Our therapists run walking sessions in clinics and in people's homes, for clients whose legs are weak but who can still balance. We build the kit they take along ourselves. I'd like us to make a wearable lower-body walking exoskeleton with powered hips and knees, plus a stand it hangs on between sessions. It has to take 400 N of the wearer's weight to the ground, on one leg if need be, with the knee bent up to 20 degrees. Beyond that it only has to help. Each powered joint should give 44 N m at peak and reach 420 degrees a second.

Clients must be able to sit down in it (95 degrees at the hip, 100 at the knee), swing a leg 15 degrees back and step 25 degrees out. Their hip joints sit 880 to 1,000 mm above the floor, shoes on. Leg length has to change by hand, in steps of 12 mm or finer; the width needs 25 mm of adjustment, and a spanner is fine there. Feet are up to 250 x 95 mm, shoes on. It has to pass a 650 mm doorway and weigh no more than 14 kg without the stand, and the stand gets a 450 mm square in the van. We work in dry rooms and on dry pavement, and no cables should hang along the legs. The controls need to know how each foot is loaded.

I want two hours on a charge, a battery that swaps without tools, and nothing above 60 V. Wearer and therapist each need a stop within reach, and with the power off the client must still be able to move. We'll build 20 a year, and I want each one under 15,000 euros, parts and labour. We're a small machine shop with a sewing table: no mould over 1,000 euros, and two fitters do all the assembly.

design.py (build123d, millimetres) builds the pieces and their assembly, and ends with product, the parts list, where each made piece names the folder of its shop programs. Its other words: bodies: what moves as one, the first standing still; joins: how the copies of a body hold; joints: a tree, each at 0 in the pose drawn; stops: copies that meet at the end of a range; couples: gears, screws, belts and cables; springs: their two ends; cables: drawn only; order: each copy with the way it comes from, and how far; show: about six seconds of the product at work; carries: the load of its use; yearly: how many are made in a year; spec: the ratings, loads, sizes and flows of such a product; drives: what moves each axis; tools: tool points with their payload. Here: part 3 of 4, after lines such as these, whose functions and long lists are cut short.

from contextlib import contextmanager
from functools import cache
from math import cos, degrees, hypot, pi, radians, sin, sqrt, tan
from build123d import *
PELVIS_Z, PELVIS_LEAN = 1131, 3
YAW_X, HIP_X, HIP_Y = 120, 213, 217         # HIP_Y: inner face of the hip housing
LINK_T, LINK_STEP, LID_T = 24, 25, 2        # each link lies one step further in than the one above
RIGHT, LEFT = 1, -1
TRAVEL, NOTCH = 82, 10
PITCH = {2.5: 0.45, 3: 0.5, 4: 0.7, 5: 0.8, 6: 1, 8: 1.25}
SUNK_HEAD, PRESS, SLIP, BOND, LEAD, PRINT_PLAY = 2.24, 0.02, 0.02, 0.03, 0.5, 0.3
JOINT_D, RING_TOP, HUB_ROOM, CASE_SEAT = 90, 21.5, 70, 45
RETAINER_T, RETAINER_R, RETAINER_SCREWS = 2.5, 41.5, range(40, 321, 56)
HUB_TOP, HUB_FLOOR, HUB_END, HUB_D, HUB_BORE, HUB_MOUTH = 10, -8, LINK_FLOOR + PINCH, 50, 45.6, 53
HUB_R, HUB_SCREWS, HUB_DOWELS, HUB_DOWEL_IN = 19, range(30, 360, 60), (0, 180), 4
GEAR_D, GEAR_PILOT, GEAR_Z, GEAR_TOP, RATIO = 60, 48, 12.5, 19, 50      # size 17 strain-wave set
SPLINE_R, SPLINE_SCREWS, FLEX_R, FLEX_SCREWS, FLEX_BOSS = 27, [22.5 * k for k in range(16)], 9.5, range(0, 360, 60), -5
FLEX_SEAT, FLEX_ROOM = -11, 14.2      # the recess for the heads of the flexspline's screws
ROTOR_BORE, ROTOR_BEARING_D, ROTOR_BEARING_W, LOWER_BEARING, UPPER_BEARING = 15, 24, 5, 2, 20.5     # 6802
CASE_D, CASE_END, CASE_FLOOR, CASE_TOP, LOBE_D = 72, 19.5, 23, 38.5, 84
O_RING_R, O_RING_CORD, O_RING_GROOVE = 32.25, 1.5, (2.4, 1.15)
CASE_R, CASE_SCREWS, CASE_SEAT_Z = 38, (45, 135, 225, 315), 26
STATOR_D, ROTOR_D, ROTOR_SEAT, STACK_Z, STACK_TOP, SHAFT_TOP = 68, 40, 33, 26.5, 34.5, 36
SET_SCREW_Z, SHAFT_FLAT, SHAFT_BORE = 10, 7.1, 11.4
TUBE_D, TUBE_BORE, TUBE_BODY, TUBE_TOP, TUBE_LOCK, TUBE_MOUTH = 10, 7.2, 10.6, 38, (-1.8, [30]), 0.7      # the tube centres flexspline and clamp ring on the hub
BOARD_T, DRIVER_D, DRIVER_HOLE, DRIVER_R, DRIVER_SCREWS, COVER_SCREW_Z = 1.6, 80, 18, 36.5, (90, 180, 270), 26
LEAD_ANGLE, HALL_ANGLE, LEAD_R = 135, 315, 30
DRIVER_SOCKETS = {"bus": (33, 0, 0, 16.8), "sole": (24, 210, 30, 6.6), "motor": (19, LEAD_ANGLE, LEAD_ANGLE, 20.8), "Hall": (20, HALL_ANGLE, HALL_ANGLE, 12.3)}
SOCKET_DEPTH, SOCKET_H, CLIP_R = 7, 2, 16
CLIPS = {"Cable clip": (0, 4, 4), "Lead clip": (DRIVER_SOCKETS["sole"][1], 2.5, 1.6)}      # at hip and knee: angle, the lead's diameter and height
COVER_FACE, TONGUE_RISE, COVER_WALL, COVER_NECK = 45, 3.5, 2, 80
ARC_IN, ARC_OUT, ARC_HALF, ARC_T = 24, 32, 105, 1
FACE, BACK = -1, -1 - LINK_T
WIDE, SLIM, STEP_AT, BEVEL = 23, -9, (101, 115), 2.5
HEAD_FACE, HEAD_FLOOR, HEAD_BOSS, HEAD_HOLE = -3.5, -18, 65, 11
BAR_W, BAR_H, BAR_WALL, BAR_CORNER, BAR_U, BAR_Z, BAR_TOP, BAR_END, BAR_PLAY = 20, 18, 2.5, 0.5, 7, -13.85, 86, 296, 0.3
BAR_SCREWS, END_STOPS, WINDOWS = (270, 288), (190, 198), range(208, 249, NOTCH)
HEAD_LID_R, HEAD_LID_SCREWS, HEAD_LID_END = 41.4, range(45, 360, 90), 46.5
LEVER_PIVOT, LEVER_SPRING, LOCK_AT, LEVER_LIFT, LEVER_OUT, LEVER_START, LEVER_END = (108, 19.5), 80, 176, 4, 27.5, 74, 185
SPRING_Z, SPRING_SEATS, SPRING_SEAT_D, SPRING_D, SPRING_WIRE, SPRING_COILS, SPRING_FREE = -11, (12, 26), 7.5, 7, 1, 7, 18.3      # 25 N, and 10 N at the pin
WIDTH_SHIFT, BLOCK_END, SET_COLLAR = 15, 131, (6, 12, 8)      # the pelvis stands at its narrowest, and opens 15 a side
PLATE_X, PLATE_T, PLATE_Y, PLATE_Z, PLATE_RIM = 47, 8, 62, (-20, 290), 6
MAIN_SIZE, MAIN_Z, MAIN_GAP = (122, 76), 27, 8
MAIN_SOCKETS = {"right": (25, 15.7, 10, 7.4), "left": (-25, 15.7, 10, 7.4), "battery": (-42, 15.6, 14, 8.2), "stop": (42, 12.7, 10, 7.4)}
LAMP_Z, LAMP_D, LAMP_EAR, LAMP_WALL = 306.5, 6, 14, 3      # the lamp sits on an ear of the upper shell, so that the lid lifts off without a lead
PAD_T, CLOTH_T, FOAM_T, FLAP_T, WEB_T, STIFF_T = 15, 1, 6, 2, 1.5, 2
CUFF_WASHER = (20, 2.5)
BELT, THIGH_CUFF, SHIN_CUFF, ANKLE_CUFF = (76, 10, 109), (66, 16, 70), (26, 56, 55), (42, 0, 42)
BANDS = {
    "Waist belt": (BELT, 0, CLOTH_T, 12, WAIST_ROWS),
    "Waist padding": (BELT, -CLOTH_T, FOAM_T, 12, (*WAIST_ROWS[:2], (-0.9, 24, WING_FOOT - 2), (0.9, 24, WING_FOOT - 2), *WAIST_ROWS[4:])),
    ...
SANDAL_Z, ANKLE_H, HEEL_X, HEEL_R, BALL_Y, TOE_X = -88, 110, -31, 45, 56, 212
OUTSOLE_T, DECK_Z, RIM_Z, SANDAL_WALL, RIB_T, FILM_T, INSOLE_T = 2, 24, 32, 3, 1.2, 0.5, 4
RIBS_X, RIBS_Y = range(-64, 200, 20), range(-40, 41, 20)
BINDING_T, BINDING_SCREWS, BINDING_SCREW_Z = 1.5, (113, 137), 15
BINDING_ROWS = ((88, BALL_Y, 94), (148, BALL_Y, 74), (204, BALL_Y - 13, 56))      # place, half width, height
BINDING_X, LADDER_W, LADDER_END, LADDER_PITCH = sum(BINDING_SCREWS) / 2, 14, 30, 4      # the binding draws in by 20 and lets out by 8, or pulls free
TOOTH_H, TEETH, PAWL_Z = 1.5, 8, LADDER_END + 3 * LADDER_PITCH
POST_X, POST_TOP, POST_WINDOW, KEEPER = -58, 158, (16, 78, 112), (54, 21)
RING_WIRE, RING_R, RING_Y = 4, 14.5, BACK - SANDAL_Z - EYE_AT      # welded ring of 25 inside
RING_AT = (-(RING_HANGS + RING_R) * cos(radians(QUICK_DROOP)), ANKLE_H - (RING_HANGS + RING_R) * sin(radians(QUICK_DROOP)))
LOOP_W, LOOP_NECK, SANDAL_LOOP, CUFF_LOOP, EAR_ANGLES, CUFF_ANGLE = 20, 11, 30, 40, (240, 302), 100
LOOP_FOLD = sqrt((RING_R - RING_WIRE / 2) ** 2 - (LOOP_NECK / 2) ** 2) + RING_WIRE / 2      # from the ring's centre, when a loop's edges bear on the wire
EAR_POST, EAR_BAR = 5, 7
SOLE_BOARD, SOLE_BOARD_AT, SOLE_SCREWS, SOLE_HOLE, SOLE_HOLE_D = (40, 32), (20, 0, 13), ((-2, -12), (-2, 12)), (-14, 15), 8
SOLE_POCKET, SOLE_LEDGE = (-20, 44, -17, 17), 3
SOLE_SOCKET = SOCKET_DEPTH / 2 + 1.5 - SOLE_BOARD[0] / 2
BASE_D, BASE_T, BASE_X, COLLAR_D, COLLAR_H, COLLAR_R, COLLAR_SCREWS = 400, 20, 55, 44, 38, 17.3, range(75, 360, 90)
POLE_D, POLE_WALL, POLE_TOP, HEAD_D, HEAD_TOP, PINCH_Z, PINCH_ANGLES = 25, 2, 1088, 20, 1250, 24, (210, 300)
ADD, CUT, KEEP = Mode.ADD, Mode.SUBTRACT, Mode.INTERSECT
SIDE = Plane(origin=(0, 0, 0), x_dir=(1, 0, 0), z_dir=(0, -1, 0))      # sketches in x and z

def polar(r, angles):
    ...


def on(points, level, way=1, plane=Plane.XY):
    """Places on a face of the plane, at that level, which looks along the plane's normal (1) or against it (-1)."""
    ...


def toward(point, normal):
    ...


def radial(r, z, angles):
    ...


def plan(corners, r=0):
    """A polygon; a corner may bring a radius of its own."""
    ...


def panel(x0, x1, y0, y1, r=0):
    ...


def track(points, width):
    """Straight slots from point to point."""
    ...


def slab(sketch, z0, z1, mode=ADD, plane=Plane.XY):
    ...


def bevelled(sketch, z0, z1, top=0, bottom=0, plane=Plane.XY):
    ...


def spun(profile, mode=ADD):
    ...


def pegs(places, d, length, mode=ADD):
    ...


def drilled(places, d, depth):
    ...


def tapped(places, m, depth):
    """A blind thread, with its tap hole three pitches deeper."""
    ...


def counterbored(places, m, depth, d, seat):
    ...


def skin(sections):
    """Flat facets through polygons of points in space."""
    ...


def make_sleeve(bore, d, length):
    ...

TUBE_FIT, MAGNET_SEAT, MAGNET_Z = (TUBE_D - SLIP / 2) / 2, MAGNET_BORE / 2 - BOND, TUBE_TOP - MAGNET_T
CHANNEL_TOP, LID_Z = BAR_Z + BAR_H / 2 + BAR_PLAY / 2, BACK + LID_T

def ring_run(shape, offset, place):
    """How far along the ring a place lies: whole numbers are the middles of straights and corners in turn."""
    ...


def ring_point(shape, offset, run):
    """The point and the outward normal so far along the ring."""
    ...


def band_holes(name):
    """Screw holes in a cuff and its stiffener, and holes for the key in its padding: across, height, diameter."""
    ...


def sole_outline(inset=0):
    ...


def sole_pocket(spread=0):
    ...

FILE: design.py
def make_sandal():
    """A snowshoe binding's shell: sole, heel cup, a heel post that wraps round, and on each side two ears with a bar for a webbing loop."""
    seen = [(-90, 0), (230, 0), (230, RIM_Z), (34, RIM_Z, 10), (14, 54, 10), (POST_X, 54, 8), (POST_X, POST_TOP, 6), (-90, POST_TOP)]
    ears = [Pos(*RING_AT) * Rot(0, 0, angle) * Pos(LOOP_FOLD + SANDAL_LOOP, 0) for angle in EAR_ANGLES]
    r, slot = RING_WIRE / 2, LOOP_W / 2 + 0.5
    with BuildPart() as part:
        slab(sole_outline(), OUTSOLE_T, 160)
        slab(plan(seen), -70, 70, KEEP, SIDE)
        for ear in ears:
            add(bevelled(ear * panel(r - EAR_BAR - 1, r + 8, -slot - EAR_POST, slot + EAR_POST, 4), -RING_Y - r, RING_Y + r, 1, 1, SIDE))
        slab(sole_outline(SANDAL_WALL), DECK_Z, 160, CUT)
        for ear in ears:
            for way in (1, -1):
                slab(ear * panel(-EAR_BAR - 2, r + WEB_T + 1, -slot, slot), way * (RING_Y - r - WEB_T - 1), way * (RING_Y + r), CUT, SIDE)
                slab(track([(2 * r - EAR_BAR, way * RING_Y), (0, way * RING_Y)], 2 * r), -slot, slot, plane=Plane(SIDE.location * ear * SIDE.location))
        slab(panel(-POST_WINDOW[0] / 2, POST_WINDOW[0] / 2, *POST_WINDOW[1:], 7), -90, POST_X, CUT, Plane.YZ)
        with BuildSketch(mode=Mode.PRIVATE) as cells:
            add(sole_outline(2))
            with Locations(*[(x, 0) for x in RIBS_X]):
                Rectangle(RIB_T, 140, mode=CUT)
            for y in RIBS_Y:
                start = RIBS_X[0] if abs(y) < 30 else RIBS_X[7]
                add(panel(start, TOE_X if abs(y) < 30 else RIBS_X[-2], y - RIB_T / 2, y + RIB_T / 2), mode=CUT)
            add(panel(RIBS_X[2], SOLE_POCKET[1] + 5, -22, 22), mode=CUT)
            for way in (1, -1):
                for x in BINDING_SCREWS:
                    add(panel(x - 3.5, x + 3.5, way * RIBS_Y[-1], way * BALL_Y), mode=CUT)
                add(panel(SOLE_HOLE[0] - 6, SOLE_HOLE[0] + 6, way * 20, way * BALL_Y), mode=CUT)
        slab(cells.sketch, OUTSOLE_T, DECK_Z - LID_T, CUT)
        slab(sole_pocket(), OUTSOLE_T + 2, DECK_Z, CUT)
        slab(sole_pocket(SOLE_LEDGE), DECK_Z - LID_T, DECK_Z, CUT)
        posts = [(SOLE_BOARD_AT[0] + x, y) for x, y in SOLE_SCREWS]
        pegs(on(posts, SOLE_BOARD_AT[2]), 6, SOLE_BOARD_AT[2] - OUTSOLE_T)
        drilled(on(posts, SOLE_BOARD_AT[2]), 1.7, 6.5)
        add(bevelled(Pos(*KEEPER) * panel(-9, 9, -4.5, 4.5, 2), HEEL_R, HEEL_R + 7, 1, plane=SIDE))
        for way in (1, -1):
            drilled(on([(x, BINDING_SCREW_Z) for x in BINDING_SCREWS], way * BALL_Y, way, SIDE), 2.3, 10)
            drilled(on([SOLE_HOLE], way * HEEL_R, way, SIDE), SOLE_HOLE_D + 0.1, 30)
    return part.part


def make_ankle_socket():
    """Its angled plug is on, with the lead's way out along x, and is one with it"""
    with BuildPart() as part:
        spun([(0, -12), (SOLE_HOLE_D / 2, -12), (SOLE_HOLE_D / 2, 0), (5, 0), (5, 10, 2), (0, 10)])
        pegs([toward((16, 0, 6), (1, 0, 0))], 7, 16)
    return part.part


def make_blanking_plug():
    with BuildPart() as part:
        spun([(0, -8), (SOLE_HOLE_D / 2, -8), (SOLE_HOLE_D / 2, 0), (5.5, 0), (5, 1.2), (0, 1.2)])
    return part.part


def arch(x, half, top):
    """A section of the toe binding: upright sides and an elliptic crown."""
    with BuildSketch(Plane.YZ.offset(x)) as sketch:
        with BuildLine():
            Polyline((-half, RIM_Z + 2), (-half, 6), (half, 6), (half, RIM_Z + 2))
            EllipticalCenterArc((0, RIM_Z + 2), half, top - RIM_Z - 2, start_angle=0, arc_size=180)
        make_face()
    return sketch.sketch.face()


def ladder_face(x, z):
    """How far out the face of the toe binding's ladder lies."""
    (x0, half, top0), (x1, _, top1) = BINDING_ROWS[:2]
    rise = top0 + (top1 - top0) * (x - x0) / (x1 - x0) + BINDING_T - RIM_Z - 2
    return (half + BINDING_T) * sqrt(1 - (max(0, z - RIM_Z - 2) / rise) ** 2)


def ladder_tooth(z):
    """A ramp from below, and a square flank on top for the pawl."""
    corners = ((z + 1, -0.5), (z + 1, 0.1), (z + LADDER_PITCH - 0.5, TOOTH_H), (z + LADDER_PITCH, TOOTH_H), (z + LADDER_PITCH, -0.5))
    return skin([[(x, -ladder_face(x, level) - out, level) for level, out in corners] for x in (BINDING_X - LADDER_W / 2 + 1, BINDING_X + LADDER_W / 2 - 1)])


def make_toe_binding():
    """A thin strap that bends over the foot. It is screwed down on one side, and on the other it ends in a toothed ladder that the ratchet draws in."""
    rows, t, ladder = BINDING_ROWS, BINDING_T, (BINDING_X - LADDER_W / 2, BINDING_X + LADDER_W / 2)
    seen = [(88, 100), (88, 62, 6), (106, 40, 6), (106, 7, 3), (144, 7, 3), (144, RIM_Z + 0.3), (204, RIM_Z + 0.3), (204, 100)]
    beside = ([(80, 0), (ladder[0], 0), (ladder[0], 60, 3), (80, 66)], [(ladder[1], 0), (150, 0), (150, 58), (ladder[1], 60, 3)], [(80, 0), (150, 0), (150, LADDER_END), (80, LADDER_END)])
    with BuildPart() as part:
        loft([arch(x, half + t, top + t) for x, half, top in rows], ruled=True)
        loft([arch(x, half, top) for x, half, top in rows], ruled=True, mode=CUT)
        slab(plan(seen), -70, 70, KEEP, SIDE)
        for way in (1, -1):
            slab(plan([(146, way * 7, 5), (195, way * 7, 4), (195, way * 70), (146, way * 70)]), 0, 100, CUT)
            slab(plan([(102, way * 14), (132, way * 9), (132, way * 36)], 4), RIM_Z + 4, 100, CUT)
        for corners in beside:
            slab(plan(corners), 30, 70, CUT, SIDE)
        add([ladder_tooth(LADDER_END + k * LADDER_PITCH) for k in range(TEETH)])
        drilled(on([(x, BINDING_SCREW_Z) for x in BINDING_SCREWS], -BALL_Y - t - 1, -1, SIDE), 3.3, t + 2)
    return part.part


def make_binding_clip():
    """The ratchet lies on z = 0, with its screws on the x axis and the ladder's way under it. Its lever and sprung pawl are shut, and one with it"""
    holes, way, flank = on([(x - BINDING_X, 0) for x in BINDING_SCREWS], 9), BINDING_T + TOOTH_H + 0.3, PAWL_Z - BINDING_SCREW_Z
    nose = ladder_face(BINDING_X, PAWL_Z) - BALL_Y + 0.3
    with BuildPart() as part:
        add(bevelled(plan([(-16, -7), (16, -7), (15, 38), (-15, 38)], 4), 0, 9, 1.5))
        slab(panel(-LADDER_W / 2 - 0.3, LADDER_W / 2 + 0.3, -8, 39), 0, way, CUT)
        slab(plan([(flank, way), (flank, nose), (flank + 0.7, nose), (flank + 3.5, way)]), 2 - LADDER_W / 2, LADDER_W / 2 - 2, plane=Plane.YZ)
        slab(panel(-9, 9, 8, 27, 2), 5, 9, CUT)
        for y in (13, 21):
            slab(panel(-9, 9, y - 1, y + 1), 5, 8)
        drilled(holes, 3.3, 9)
        drilled(holes, 6.2, 5)
    return part.part


def make_sole_board():
    with BuildPart() as part:
        slab(panel(-SOLE_BOARD[0] / 2, SOLE_BOARD[0] / 2, -SOLE_BOARD[1] / 2, SOLE_BOARD[1] / 2, 2), 0, BOARD_T)
        drilled(on(SOLE_SCREWS, BOARD_T), 2.4, BOARD_T)
    return part.part


# ---------------------------------------------------------------- stand
def make_stand_base():
    with BuildPart() as part:
        pegs(on([(BASE_X, 0)], BASE_T), BASE_D, BASE_T)
        counterbored(on(polar(COLLAR_R, COLLAR_SCREWS), 0, -1), 5, BASE_T, 10, 6)
    return part.part


COLLAR_PROFILE = [(POLE_D / 2 + 0.1, 0), (COLLAR_D / 2, 0), (COLLAR_D / 2, COLLAR_H - 1), (COLLAR_D / 2 - 1, COLLAR_H), (POLE_D / 2 + 0.1 + LEAD, COLLAR_H), (POLE_D / 2 + 0.1, COLLAR_H - LEAD)]

def make_stand_collar():
    with BuildPart() as part:
        spun(COLLAR_PROFILE)
        tapped(on(polar(COLLAR_R, COLLAR_SCREWS), 0, -1), 5, 13)
        drilled(radial(COLLAR_D / 2, PINCH_Z, PINCH_ANGLES), 6, 11)
    return part.part


def make_stand_pole():
    return make_sleeve(POLE_D - 2 * POLE_WALL, POLE_D, POLE_TOP - BASE_T)


HEAD_R = HEAD_D / 2 - 0.05
HEAD_PROFILE = [(0, -40), (POLE_D / 2 - POLE_WALL - 0.1 - 1, -40), (POLE_D / 2 - POLE_WALL - 0.1, -39), (POLE_D / 2 - POLE_WALL - 0.1, 0), (14, 0), (14, 10), (13, 11), (HEAD_R, 11),
                (HEAD_R, HEAD_TOP - POLE_TOP - 1), (HEAD_R - 1, HEAD_TOP - POLE_TOP), (0, HEAD_TOP - POLE_TOP)]


def make_stand_head():
    with BuildPart() as part:
        spun(HEAD_PROFILE)
    return part.part


def make_leg_spacer():
    """It goes between the shanks when the machine is left on the stand, and is shown where it is kept. The lips of its mouth give way to the pole, and close behind it."""
    length = 2 * (HIP_Y - LINK_STEP + BACK)
    with BuildPart() as part:
        slab(panel(-18, 27, -22.5, 22.5, 4), 0, length)
        drilled(on([(0, 0)], length), POLE_D, length)
        slab(track([(-40, 0), (0, 0)], POLE_D - 3), 0, length, CUT)
    return part.part


# ---------------------------------------------------------------- pieces
ALLOY, PLAIN, SHEET, STEEL = "aluminium 7075-T6", "aluminium 6061-T6", "aluminium 5052-H32", "stainless steel 303"
SATIN, SILVER, BLACK, CLOTH = "aluminium", "#c4c7ce paint", "#1d1e22 plastic", "#1b1c21 fabric"
HANDS = {RIGHT: "Right", LEFT: "Left"}
PIECES = {}


def made(material, finish, *names, both=()):
    for name in (*names, *(f"{hand} {name}" for name in both for hand in HANDS.values())):
        PIECES[name] = {"folder": name.lower().replace(" ", "_"), "material": material, "finish": finish}


def bought(name, what, material, finish, grams, **more):
    PIECES[name] = {"bought": what, "material": material, "finish": finish, "grams": grams, **more}


def female(m, start, end):
    return {"male": False, "d": m, "pitch": PITCH[m], "from": list(start), "to": list(end)}


made(ALLOY, SATIN, "Hip housing", "Motor case", "Output hub", "Drop link", "Roll head", "Bracket block", "Bearing retainer", "Roll retainer", "Roll ring", "Tip plug", "Rotor shaft", "Clamp ring",
     "Cross member", "Back plate", "Inner bar", "Left inner bar", "Cable tube", both=("knee housing", "upper link", "lower shank", "hip arm", "side block", "lock lever"))
made(PLAIN, SATIN, "Cuff plate", "Left cuff plate", "Sole lid", "Stand base", both=("link lid",))
made(SHEET, SATIN, both=("shin bracket",))
made(STEEL, "stainless steel", "Ankle pin", "Lock pin", "Stand collar", "Stand head")
made("stainless steel 304", "stainless steel", "Stand pole", "Lever spring")
made("acetal (POM)", BLACK, "Cable guide", "Cable saddle")
made("PA12", SILVER, "Drive cover", "Roll cover", "Upper shell", "Lower shell", "Battery lid", "Head lid", "Hip lid", both=("knee lid", "shank lid", "arm lid", "block lid"))
made("PA12", BLACK, "Battery dock", "Sandal", "Toe binding")
PIECES["Toe binding"]["flexible"] = True
made("acrylic", "#14229a plastic", "Blue arc")
made("rubber", "black rubber", "Ground tip", "Outsole")
made("foam", CLOTH, "Back pad", "Spine pad", "Insole", "Waist padding", "Thigh padding", "Shin padding", "Leg spacer")
made("fabric", CLOTH, "Waist belt", "Belt flap", "Belt pocket", "Thigh cuff", "Thigh flap", "Shin cuff", "Ankle pad", both=("back wing",))
made("fabric", "#26282f fabric", "Belt strap", "Thigh strap", "Shin strap", "Ankle strap", "Sandal loop", "Cuff loop", both=("upper strap",))
made("PP", BLACK, "Belt stiffener", "Thigh stiffener", "Shin stiffener")
made("FR4", "green", "Driver board", "Main board", "Sole board")
GEAR = "strain wave reducer CSG-17-50-2A, 50:1, 21 N m rated, 44 N m peak"
MOTOR = "frameless brushless motor 68 x 14, 48 V 200 W, 125 rpm a volt, 0.55 N m rated, 1.8 N m peak, with Hall sensors and thermistor"
bought("Flexspline", GEAR, "steel", "steel", 32)
bought("Circular spline", GEAR, "steel", "blackened steel", 58, threads=[female(3, (x, y, GEAR_TOP), (x, y, GEAR_Z)) for x, y in polar(SPLINE_R, SPLINE_SCREWS)])
bought("Wave generator", GEAR, "steel", "steel", 60, threads=[female(3, (12, 0, SET_SCREW_Z), (ROTOR_BORE / 2, 0, SET_SCREW_Z))])
bought("Stator", MOTOR, "copper", "copper", 150)
bought("Rotor", MOTOR, "steel", "steel", 25)
for kind, what, grams in (("Output", "sealed crossed roller bearing 60 x 76 x 8", 47), ("Roll", "sealed crossed roller bearing 50 x 66 x 8", 42)):
    bought(f"{kind} bearing inner", what, "steel", "steel", grams - 5)
    bought(f"{kind} bearing outer", what, "steel", "steel", grams + 5)
bought("Output magnet", "encoder ring magnet 20 x 9.5 x 5, diametral", "steel", "nickel", 9)
bought("Bus socket", "Pico-Lock 2.0 socket and plug, 6 pins, two for each pole, 13 A", "PA6", "white plastic", 1)
bought("Motor socket", "Pico-Lock 2.0 socket and plug, 8 pins, two for each phase, 13 A", "PA6", "white plastic", 1)
bought("Hall socket", "Pico-Lock 1.5 socket and plug, 5 pins", "PA6", "white plastic", 0.5)
bought("Sole socket", "Pico-EZmate socket and plug, 4 pins", "PA6", "white plastic", 0.2)
bought("Cable clip", "adhesive clip for a 4 mm cable", "PA6", "white plastic", 0.2)
bought("Lead clip", "adhesive clip for a 2.5 mm cable", "PA6", "white plastic", 0.1)
bought("Leg socket", "Micro-Fit 3.0 socket and plug, 8 pins, three for each pole, 25 A", "PA6", BLACK, 3)
bought("Leg plug", "XT30 in-line plug and socket, 30 A, with a 2-pin pair for CAN", "PA6", "yellow plastic", 3)
bought("Stop socket", "Micro-Fit 3.0 socket and plug, 6 pins", "PA6", BLACK, 2)
bought("Battery socket", "XT60 socket and plug, 60 A", "PA6", "yellow plastic", 7)
bought("Ankle socket", "sealed 8 mm socket with angled plug, 4 pins", "PA6", BLACK, 4)
bought("Blanking plug", "rubber blanking plug for an 8 mm hole", "rubber", "black rubber", 0.5)
bought("Brake resistor", "power resistor TO-247, 15 ohm 140 W", "PA6", BLACK, 6)
bought("Battery", "lithium-ion battery 43.2 V 3 Ah (12S1P 18650, 30 A) with handle, protection board and thermistor", "ABS", BLACK, 690)
bought("Battery contact", "blade battery connector, 40 A", "PA6", BLACK, 5)
BUTTON_THREAD = [{"male": True, "d": 16, "pitch": 1, "from": [0, 0, 0], "to": [0, 0, -9]}]
bought("Power switch", "latching push switch 16 mm, 60 V 2 A", "PA6", BLACK, 10, threads=BUTTON_THREAD)
bought("Stop button", "latching stop button 16 mm, normally closed, 60 V 0.5 A", "PA6", "red plastic", 12, threads=BUTTON_THREAD)
bought("Button nut", "panel nut M16 x 1", "brass", "nickel", 2, threads=[{"male": False, "d": 16, "pitch": 1, "from": [0, 0, 0], "to": [0, 0, 3]}])
bought("Status lamp", "red panel LED 6 mm, 12 V 15 mA, with its resistor", "PC", "#ff3028 plastic", 2, threads=[{"male": True, "d": LAMP_D, "pitch": 0.5, "from": [0, 0, 0], "to": [0, 0, -8]}])
bought("Lamp nut", "panel nut M6 x 0.5", "brass", "nickel", 0.4, threads=[{"male": False, "d": LAMP_D, "pitch": 0.5, "from": [0, 0, 0], "to": [0, 0, 2]}])
bought("Sensor film", "film pressure sensor with 4 cells, 3.3 V", "PET", "#b98a3a plastic", 3)
bought("Yaw pin", "pull dowel 10 x 20, hardened and ground", "steel", "steel", 11)
bought("Yaw bush", "flanged steel-backed PTFE bush 10 x 12 x 9", "steel", "steel", 3)
bought("Set collar", "set collar 6 x 12 x 8, DIN 705", "steel", "zinc steel", 5, threads=[female(4, (SET_COLLAR[1] / 2, 0, SET_COLLAR[2] / 2), (SET_COLLAR[0] / 2, 0, SET_COLLAR[2] / 2))])
bought("Cuff washer", "countersunk washer M4, 20 x 2.5", "aluminium", SATIN, 1.3)
bought("Quick link", "stainless quick link 2.5 mm, 21 x 7, 100 kg", "stainless steel 304", "stainless steel", 3)
bought("Ankle ring", "welded steel ring 25 x 4", "steel", "blackened steel", 9)
bought("Binding clip", "ratchet buckle for a 14 mm ladder strap", "acetal (POM)", "#c4c7ce plastic", 11)
bought("Lever screw", "low-head shoulder screw 4 x 2.2, M3", "steel", "stainless steel", 1, threads=[{"male": True, "d": 3, "pitch": 0.5, "from": [0, 0, 0], "to": [0, 0, -5]}])
bought("Grommet", "rubber cable grommet for a 6 mm hole", "rubber", "black rubber", 0.4)
bought("Arm grommet", "slit rubber cable sleeve 9 x 12 x 6", "rubber", "black rubber", 0.4)
bought("Knuckle grommet", "slit rubber cable sleeve 13 x 15 x 16", "rubber", "black rubber", 0.8)
bought("Belt spacer", "hexagon spacer M4 x 15, tapped through, 7 across flats", "aluminium", SATIN, 2, threads=[female(4, (0, 0, 0), (0, 0, PAD_T))])
bought("Board spacer", "spacer sleeve 3.2 x 6 x 8", "aluminium", SATIN, 0.5)
bought("Belt buckle", "side-release buckle for 38 mm webbing", "acetal (POM)", "#3a3c42 plastic", 16)
bought("Cuff buckle", "side-release buckle for 25 mm webbing", "acetal (POM)", "#3a3c42 plastic", 9)
bought("Ankle buckle", "ratchet buckle for an 18 mm strap", "acetal (POM)", "#8d9098 plastic", 8)
for name, what in (("Rotor bearing inner", "BEARING 6802"), ("Rotor bearing outer", "BEARING 6802"), ("Case O-ring", "ORING 63x1.5"), ("Hub dowel", "ISO2338 3x8"), ("Arm dowel", "ISO2338 4x10"),
                   ("Tip washer", "ISO7089 M4"), ("Insert", "INSERT M4x4"), ("Dock insert", "INSERT M3x4"), ("Dome nut", "DIN1587 M6"), ("Washer", "ISO7089 M6")):
    PIECES[name] = {"bought": what}

# ---------------------------------------------------------------- places, in the order of assembly
PLACES, BODIES, JOINS, JOINTS, STOPS, COUPLES, SPRINGS, DRIVES, CABLES, TOOLS, ORDER = {}, {"frame": []}, [], [], [], [], [], [], [], [], []
# Screws in metal have threadlocker and pressed dowels have retaining compound; neither is listed as a join
# Each lead is laid before its lids and covers go on. Its small plug passes the ways; only the knee's plug is pinned after the hip's axis is threaded, as in any hollow joint
SCREWS, benches = {}, [[]]
SCREW_NAMES = {"ISO4762": "Cap screw", "ISO4017": "Hexagon bolt", "ISO7380": "Button screw", "ISO10642": "Countersunk screw", "ISO4026": "Set screw", "TAPPING": "Tapping screw"}
UP, BELOW, AHEAD, BEHIND = (0, 0, 1), (0, 0, -1), (1, 0, 0), (-1, 0, 0)


def spot(frame, point=(0, 0, 0)):
    return [round(v, 3) for v in (frame * Pos(*point)).position]


def way(frame, direction=UP):
    return [round(v, 5) for v in ((frame * Pos(*direction)).position - frame.position).normalized()]


def stand(name, body, place):
    PLACES.setdefault(name, []).append(place)
    BODIES.setdefault(body, []).append(copy := f"{name}-{len(PLACES[name])}")
    return copy


def step(copies, frame, direction, travel, **more):
    benches[-1].append({"put": list(copies), **({"from": way(frame, direction), "travel": travel} if benches[-1] else {}), **more})


def put(name, body, place, direction=UP, travel=60, **joins):
    """One copy comes from that direction of its own frame, and is joined to what is named."""
    copy = stand(name, body, place)
    step([copy], place, direction, travel)
    JOINS.extend([copy, other, how] for how, other in joins.items())
    return copy


def screws(standard, m, length, body, frame, places):
    name = f"{SCREW_NAMES[standard]} {'' if standard == 'TAPPING' else 'M'}{m}x{length}"
    SCREWS[name] = (standard, m, length)
    PIECES[name] = {"bought": f"{standard} {name.split()[-1]}"}
    copies = [stand(name, body, frame * place) for place in places]
    for direction in dict.fromkeys(tuple(way(place)) for place in places):
        step([c for c, place in zip(copies, places) if tuple(way(place)) == direction], frame, direction, length + 8)
    return copies


@contextmanager
def group(name, frame, direction, travel):
    benches.append([])
    yield
    ORDER.append({"group": name, "steps": benches.pop()})
    step([f"@{name}"], frame, direction, travel)


def bearing(kind, inner_body, outer_body, place, direction, travel=50):
    rings = stand(f"{kind} bearing inner", inner_body, place), stand(f"{kind} bearing outer", outer_body, place)
    step(rings, place, direction, travel)
    return rings


def joint(name, kind, parent, child, frame, axis, span=None, **more):
    JOINTS.append({"name": name, "type": kind, "on": parent, "moves": child, "at": spot(frame), "axis": way(frame, axis), **({"range": list(span)} if span else {}), **more})


def stops(name, span, *pairs):
    STOPS.extend({"joint": name, "at": end, "between": list(pair)} for end, pair in zip(span, pairs * 2))


def run(body, frame, *points):
    """Points of a cable's way, each with its heading."""
    return [[body, spot(frame, point), way(frame, heading)] for point, heading in points]


def cable(d, *runs, finish="black rubber"):
    CABLES.append({"d": d, "finish": finish, "through": [point for part in runs for point in part]})


def drive(name, frame, output, fixed, moving, clip):
    """The two splines are meshed in the housing first; the motor follows, and its wave generator is turned into them."""
    rotor, deck = f"{name} rotor", CASE_TOP + BOARD_T
    put("Circular spline", fixed, frame, BELOW, 40)
    screws("ISO10642", 3, 8, fixed, frame, on(polar(SPLINE_R, SPLINE_SCREWS), RING_TOP))
    with group(f"{name} output", frame, BELOW, 70):
        hub = put("Output hub", moving, output)
        for place in on(polar(HUB_R, HUB_DOWELS), HUB_END + HUB_DOWEL_IN - 8):
            put("Hub dowel", moving, output * place, BELOW, 15, press=hub)
        flexspline = put("Flexspline", moving, output)
        with group(f"{name} tube", frame, UP, 40):
            tube = put("Cable tube", moving, output)
            put("Clamp ring", moving, output, BELOW, 30)
            screws("ISO4026", 3, 8, moving, output, radial(TUBE_FIT + 8, *TUBE_LOCK))
        screws("ISO4762", 5, 12, moving, output, on(polar(FLEX_R, FLEX_SCREWS), FLEX_SEAT, -1))
        JOINS.append([bearing("Output", moving, fixed, frame, BELOW)[0], hub, "press"])
    put("Bearing retainer", fixed, frame, BELOW, 30)
    screws("ISO10642", 2.5, 8, fixed, frame, on(polar(RETAINER_R, RETAINER_SCREWS), -RETAINER_T, -1))
    put("Case O-ring", fixed, frame * Pos(0, 0, RING_TOP - O_RING_GROOVE[1] / 2), UP, 30)
    with group(f"{name} motor", frame, UP, 60):
        case = put("Motor case", fixed, frame)
        JOINS.append([bearing("Rotor", rotor, fixed, frame * Pos(0, 0, UPPER_BEARING), BELOW, 20)[1], case, "glue"])
        with group(f"{name} shaft", frame, UP, 50):
            shaft = put("Rotor shaft", rotor, frame)
            magnets = put("Rotor", rotor, frame * Pos(0, 0, STACK_Z), BELOW, 40, glue=shaft)
        generator = put("Wave generator", rotor, frame, BELOW, 30)
        screws("ISO4026", 3, 5, rotor, frame, radial(SHAFT_FLAT + 5, SET_SCREW_Z, [0]))
        JOINS.append([bearing("Rotor", rotor, moving, frame * Pos(0, 0, LOWER_BEARING), BELOW, 15)[0], shaft, "press"])
        stator = put("Stator", fixed, frame, UP, 25, glue=case)
    screws("ISO4762", 3, 10, fixed, frame, on(polar(CASE_R, CASE_SCREWS), CASE_SEAT_Z))
    put("Output magnet", moving, frame * Pos(0, 0, MAGNET_Z), UP, 15, glue=tube)
    with group(f"{name} driver", frame, UP, 20):
        board = put("Driver board", fixed, frame * Pos(0, 0, CASE_TOP))
        for key, (r, angle, mouth, width) in DRIVER_SOCKETS.items():
            put(f"{key.title()} socket", fixed, frame * Pos(*polar(r, [angle])[0], deck) * Rot(0, 0, mouth), UP, 10, solder=board)
        put(clip, fixed, frame * Rot(0, 0, CLIPS[clip][0]) * Pos(CLIP_R, 0, deck), UP, 10, glue=board)
    screws("ISO7380", 2.5, 6, fixed, frame, on(polar(DRIVER_R, DRIVER_SCREWS), deck))
    joint(rotor, "hinge", fixed, rotor, frame, JOINT_AXIS[name])
    COUPLES.append({"follows": rotor, "drive": name, "ratio": -RATIO, "between": [generator, flexspline], "unit": True})
    DRIVES.append({"joint": name, "by": [stator, magnets], "rated": 21, "peak": 44, "speed": 420, "brake": False})
    for key, y, colour in (("motor", -6, "red"), ("motor", -2, "yellow"), ("motor", 2, "blue"), ("motor", 6, "white"), ("Hall", 0, "grey")):
        r, angle = DRIVER_SOCKETS[key][:2]
        cable(1.2, run(fixed, frame * Rot(0, 0, angle), ((LEAD_R, y, STACK_TOP + 3), UP), ((LEAD_R - 3.8, y, STACK_TOP + 6.8), BEHIND), ((r + SOCKET_DEPTH / 2, y, STACK_TOP + 6.8), BEHIND)),
              finish=f"{colour} plastic")


def capped(body, frame):
    with group(f"{body} cover", frame, UP, 45):
        cap = put("Drive cover", body, frame)
        put("Blue arc", body, frame * Pos(0, 0, COVER_FACE - ARC_T), UP, 10, glue=cap)
    screws("ISO10642", 2.5, 6, body, frame, radial(JOINT_D / 2 - 0.2, COVER_SCREW_Z, DRIVER_SCREWS))


def upper_link(side, body, frame):
    link = put(f"{HANDS[side]} upper link", body, frame, BELOW, 30)
    screws("ISO10642", 4, 10, body, frame, on(polar(HUB_R, HUB_SCREWS), HEAD_FLOOR, -1))
    return link


def head_lid(body, frame):
    put("Head lid", body, frame, BELOW, 20)
    screws("ISO10642", 2.5, 6, body, frame, on(polar(HEAD_LID_R, HEAD_LID_SCREWS), BACK, -1))


def telescope(side, name, body, slider, frame, link, bar, lower, out, lid_screws):
    """Closes a link over its inner bar, and fits the end stops and the lock."""
    hand, lever_body, lock = HANDS[side], f"{name} lever", f"{name} lock"
    put(f"{hand} link lid", body, frame, BELOW, 20)
    screws("ISO10642", 2.5, 6, body, frame, on([(x, side * y) for x, y in lid_screws], BACK, -1))
    head_lid(body, frame)
    end_stop = screws("ISO4026", 4, 6, body, frame, on([(s, side * BAR_U) for s in END_STOPS], FACE))[0]
    seats = [(LEVER_SPRING, side * u, SPRING_Z) for u in SPRING_SEATS]
    spring = put("Lever spring", body, frame * toward(seats[0], (0, side, 0)), UP, 20)
    with group(f"{name} lock lever", frame, (0, side, 0), 30):
        lever = put(f"{hand} lock lever", lever_body, frame)
        pin = put("Lock pin", lever_body, frame * toward((LOCK_AT, side * LEVER_OUT, BAR_Z), (0, -side, 0)), UP, 20, glue=lever)
    pivot = frame * Pos(LEVER_PIVOT[0], side * LEVER_PIVOT[1], FACE)
    put("Lever screw", body, pivot, UP, 15)
    joint(lock, "hinge", body, lever_body, pivot, (0, 0, side), (0, LEVER_LIFT))
    stops(lock, (0, LEVER_LIFT), (lever, link))
    SPRINGS.append({"copy": spring, "from": [body, spot(frame, seats[0])], "to": [lever_body, spot(frame, seats[1])]})
    span = (-out, TRAVEL - out)
    joint(f"{name} length", "slide", body, slider, frame * Pos(LOCK_AT, side * BAR_U, BAR_Z), AHEAD, span, after={lock: LEVER_LIFT}, holds_by=[pin, bar])
    stops(f"{name} length", span, (lower, link), (bar, end_stop))


def inner_bar(side, body, frame):
    return put("Inner bar" if side == RIGHT else "Left inner bar", body, frame * Pos(0, side * BAR_U, BAR_Z), BELOW, 30)


def bar_screws(side, body, frame):
    screws("ISO10642", 3, 30, body, frame, [toward((s, side * WIDE, BAR_Z), (0, side, 0)) for s in BAR_SCREWS])


def sewn(name, body, place, to, how="sew"):
    """Flaps and straps are sewn at one end only, and open by hook and loop or at their buckle; here they are shut and sewn"""
    return put(name, body, place, UP, 260, **{how: to})


def buckle(name, body, frame, band, place, height, to):
    shape, offset = BANDS[band][:2]
    point, normal = ring_point(shape, offset, ring_run(shape, offset, place))
    return put(name, body, frame * Plane(origin=point + Vector(0, 0, height), x_dir=(-normal.Y, normal.X, 0), z_dir=normal).location, UP, 20, sew=to)


def cuff(name, body, frame, stiffener):
    """A cloth cuff, sewn all round its stiffener's edge."""
    backing = put(stiffener, body, frame)
    return sewn(name, body, frame, backing)


def cuff_screws(body, frame, band, cloth, padding):
    """Flush screws in wide washers clamp the cuff, and the padding covers them."""
    shape = BANDS[band][0]
    seats = on([(x, z) for x, z, d in band_holes(band)], shape[1] / 2 + shape[2] - CLOTH_T, -1, SIDE)
    for seat in seats:
        put("Cuff washer", body, frame * seat, UP, 12)
    screws("ISO10642", 4, 10, body, frame, [seat * Pos(0, 0, CUFF_WASHER[1]) for seat in seats])
    put(padding, body, frame, BELOW, 200, glue=cloth)


def upside_down(side, height):
    return Pos(0, 0, height) * Rot(0, 180, 0) if side == LEFT else Pos()


def threaded(name, body, place, sewn_to=None, **words):
    """A ring goes along the open quick link, and webbing goes through its ring before it is sewn."""
    benches[-1].append({"put": [copy := stand(name, body, place)], **words})
    if sewn_to:
        JOINS.append([copy, sewn_to, "sew"])
    return copy


def ring_place(y):
    return Plane(origin=(RING_AT[0], y * RING_Y, RING_AT[1]), x_dir=AHEAD, z_dir=(0, y, 0)).location


def harness_loops(body, frame, y, shell, pad):
    """The ring is captive in three loops: two are sewn round the sandal's ears, and the third holds it up to the ankle pad."""
    fold = lambda angle: frame * ring_place(y) * Rot(0, 0, -y * angle) * Pos(LOOP_FOLD, 0, 0)
    for angle in EAR_ANGLES:
        threaded("Sandal loop", body, fold(angle), shell, in_place="threaded")
    lean = degrees((RING_Y - RING_WIRE / 2 - WEB_T - ANKLE_CUFF[2]) / CUFF_LOOP)
    threaded("Cuff loop", body, fold(CUFF_ANGLE) * Rot(0, lean, 0), pad, in_place="threaded")


def sandal(side, body, frame):
    shell = put("Sandal", body, frame)
    put("Outsole", body, frame, BELOW, 20, glue=shell)
    seat = frame * Pos(*SOLE_BOARD_AT)
    with group(f"{body} board", frame, UP, 30):
        board = put("Sole board", body, seat)
        put("Sole socket", body, seat * Pos(SOLE_SOCKET, 0, BOARD_T) * Rot(0, 0, 180), UP, 10, solder=board)
    screws("TAPPING", 2.2, 6.5, body, seat, on(SOLE_SCREWS, BOARD_T))
    for name, y in (("Ankle socket", -side), ("Blanking plug", side)):
        put(name, body, frame * Plane(origin=(SOLE_HOLE[0], y * HEEL_R, SOLE_HOLE[1]), x_dir=UP, z_dir=(0, y, 0)).location, UP, 20, glue=shell)
    put("Sole lid", body, frame * Pos(0, 0, DECK_Z - LID_T), UP, 10, glue=shell)
    film = put("Sensor film", body, frame * Pos(0, 0, DECK_Z), UP, 10, glue=shell)
    put("Insole", body, frame * Pos(0, 0, DECK_Z + FILM_T), UP, 12, glue=film)
    holes = [(x, BINDING_SCREW_Z) for x in BINDING_SCREWS]
    put("Binding clip", body, frame * SIDE.location * Pos(BINDING_X, BINDING_SCREW_Z, BALL_Y), UP, 15)
    screws("TAPPING", 2.9, 13, body, frame, on(holes, BALL_Y + 4, 1, SIDE))
    put("Toe binding", body, frame, UP, 100)
    screws("TAPPING", 2.9, 9.5, body, frame, on(holes, -BALL_Y - BINDING_T, -1, SIDE))
    ankle = frame * Pos(HEEL_X + ANKLE_CUFF[0] / 2, 0, 0)
    with group(f"{body} ankle cuff", frame, UP, 60):
        pad = put("Ankle pad", body, ankle, glue=shell)
        strap = put("Ankle strap", body, ankle, AHEAD, 100, sew=pad)
        buckle("Ankle buckle", body, ankle, "Ankle strap", 0.2, 144, strap)
    x, z, tail = SOLE_HOLE[0], SOLE_BOARD_AT[2] + BOARD_T + 1, SOLE_POCKET[1] - 1.2
    cable(0.5, run(body, frame, ((tail, 0, DECK_Z), BELOW), ((tail, 0, z + 3), BELOW), ((tail - 5, 0, z), BEHIND)), finish="#b98a3a plastic")
    cable(1.5, run(body, frame, ((x, side * (12 - HEEL_R), SOLE_HOLE[1]), (0, side, 0)), ((x, -side * 10, z), (0, side, 0)), ((x + 10, 0, z), AHEAD),
                   ((SOLE_BOARD_AT[0] + SOLE_SOCKET - SOCKET_DEPTH / 2, 0, z), AHEAD)))
    put("Ankle ring", body, frame * ring_place(side), UP, 20)
    harness_loops(body, frame, side, shell, pad)
    return shell, pad


PELVIS = Pos(0, 0, PELVIS_Z) * Rot(0, PELVIS_LEAN, 0)
MAIN = PELVIS * Plane(origin=(PLATE_X - MAIN_GAP, 0, MAIN_Z), x_dir=(0, -1, 0), z_dir=BEHIND).location
BELT_AT = PELVIS * Pos(PLATE_X + PLATE_T + PAD_T + STIFF_T + BELT[1] / 2 + BELT[2], 0, 0) * Rot(0, 0, -90)
JOINT_AXIS = {f"{hand.lower()} {name}": (0, 0, sign * side) for side, hand in HANDS.items() for name, sign in (("hip", 1), ("knee", -1))}
PLUG_Z = CASE_TOP + BOARD_T + 2.2


def main_mouth(key):
    """Where a cable leaves its plug on the main board, in the pelvis."""
    x, width, depth, height = MAIN_SOCKETS[key]
    return PLATE_X - MAIN_GAP - BOARD_T - height / 2, -x, MAIN_Z + MAIN_SIZE[1] / 2


def hollow_axis(fixed, moving, frame, link, side, clip):
    """From the clip on the driver down the cable tube, round the slack loop in the link's head, which takes up the joint's turn, and into the inner bar."""
    (angle, d, height), loop, bar = CLIPS[clip], LID_Z + 2.3, BAR_Z + 4.2
    z, bend = CASE_TOP + BOARD_T + height, 3.05 * d
    return (run(fixed, frame * Rot(0, 0, angle), ((DRIVER_SOCKETS["sole"][0] - SOCKET_DEPTH / 2, 0, z), BEHIND), ((bend, 0, z), BEHIND), ((0, 0, z - bend), BELOW))
            + run(moving, link, ((1.5, 0, loop + 12.2), BELOW), ((-10.7, 0, loop), BEHIND), ((-29, side * 16, loop), (0, side, 0)), ((-6, side * 33, loop), AHEAD),
                  ((25, side * 16, loop), (1, -1.6 * side, 0)), ((46, 0, loop), AHEAD), ((BAR_TOP - 2, side * 4, bar), AHEAD)))
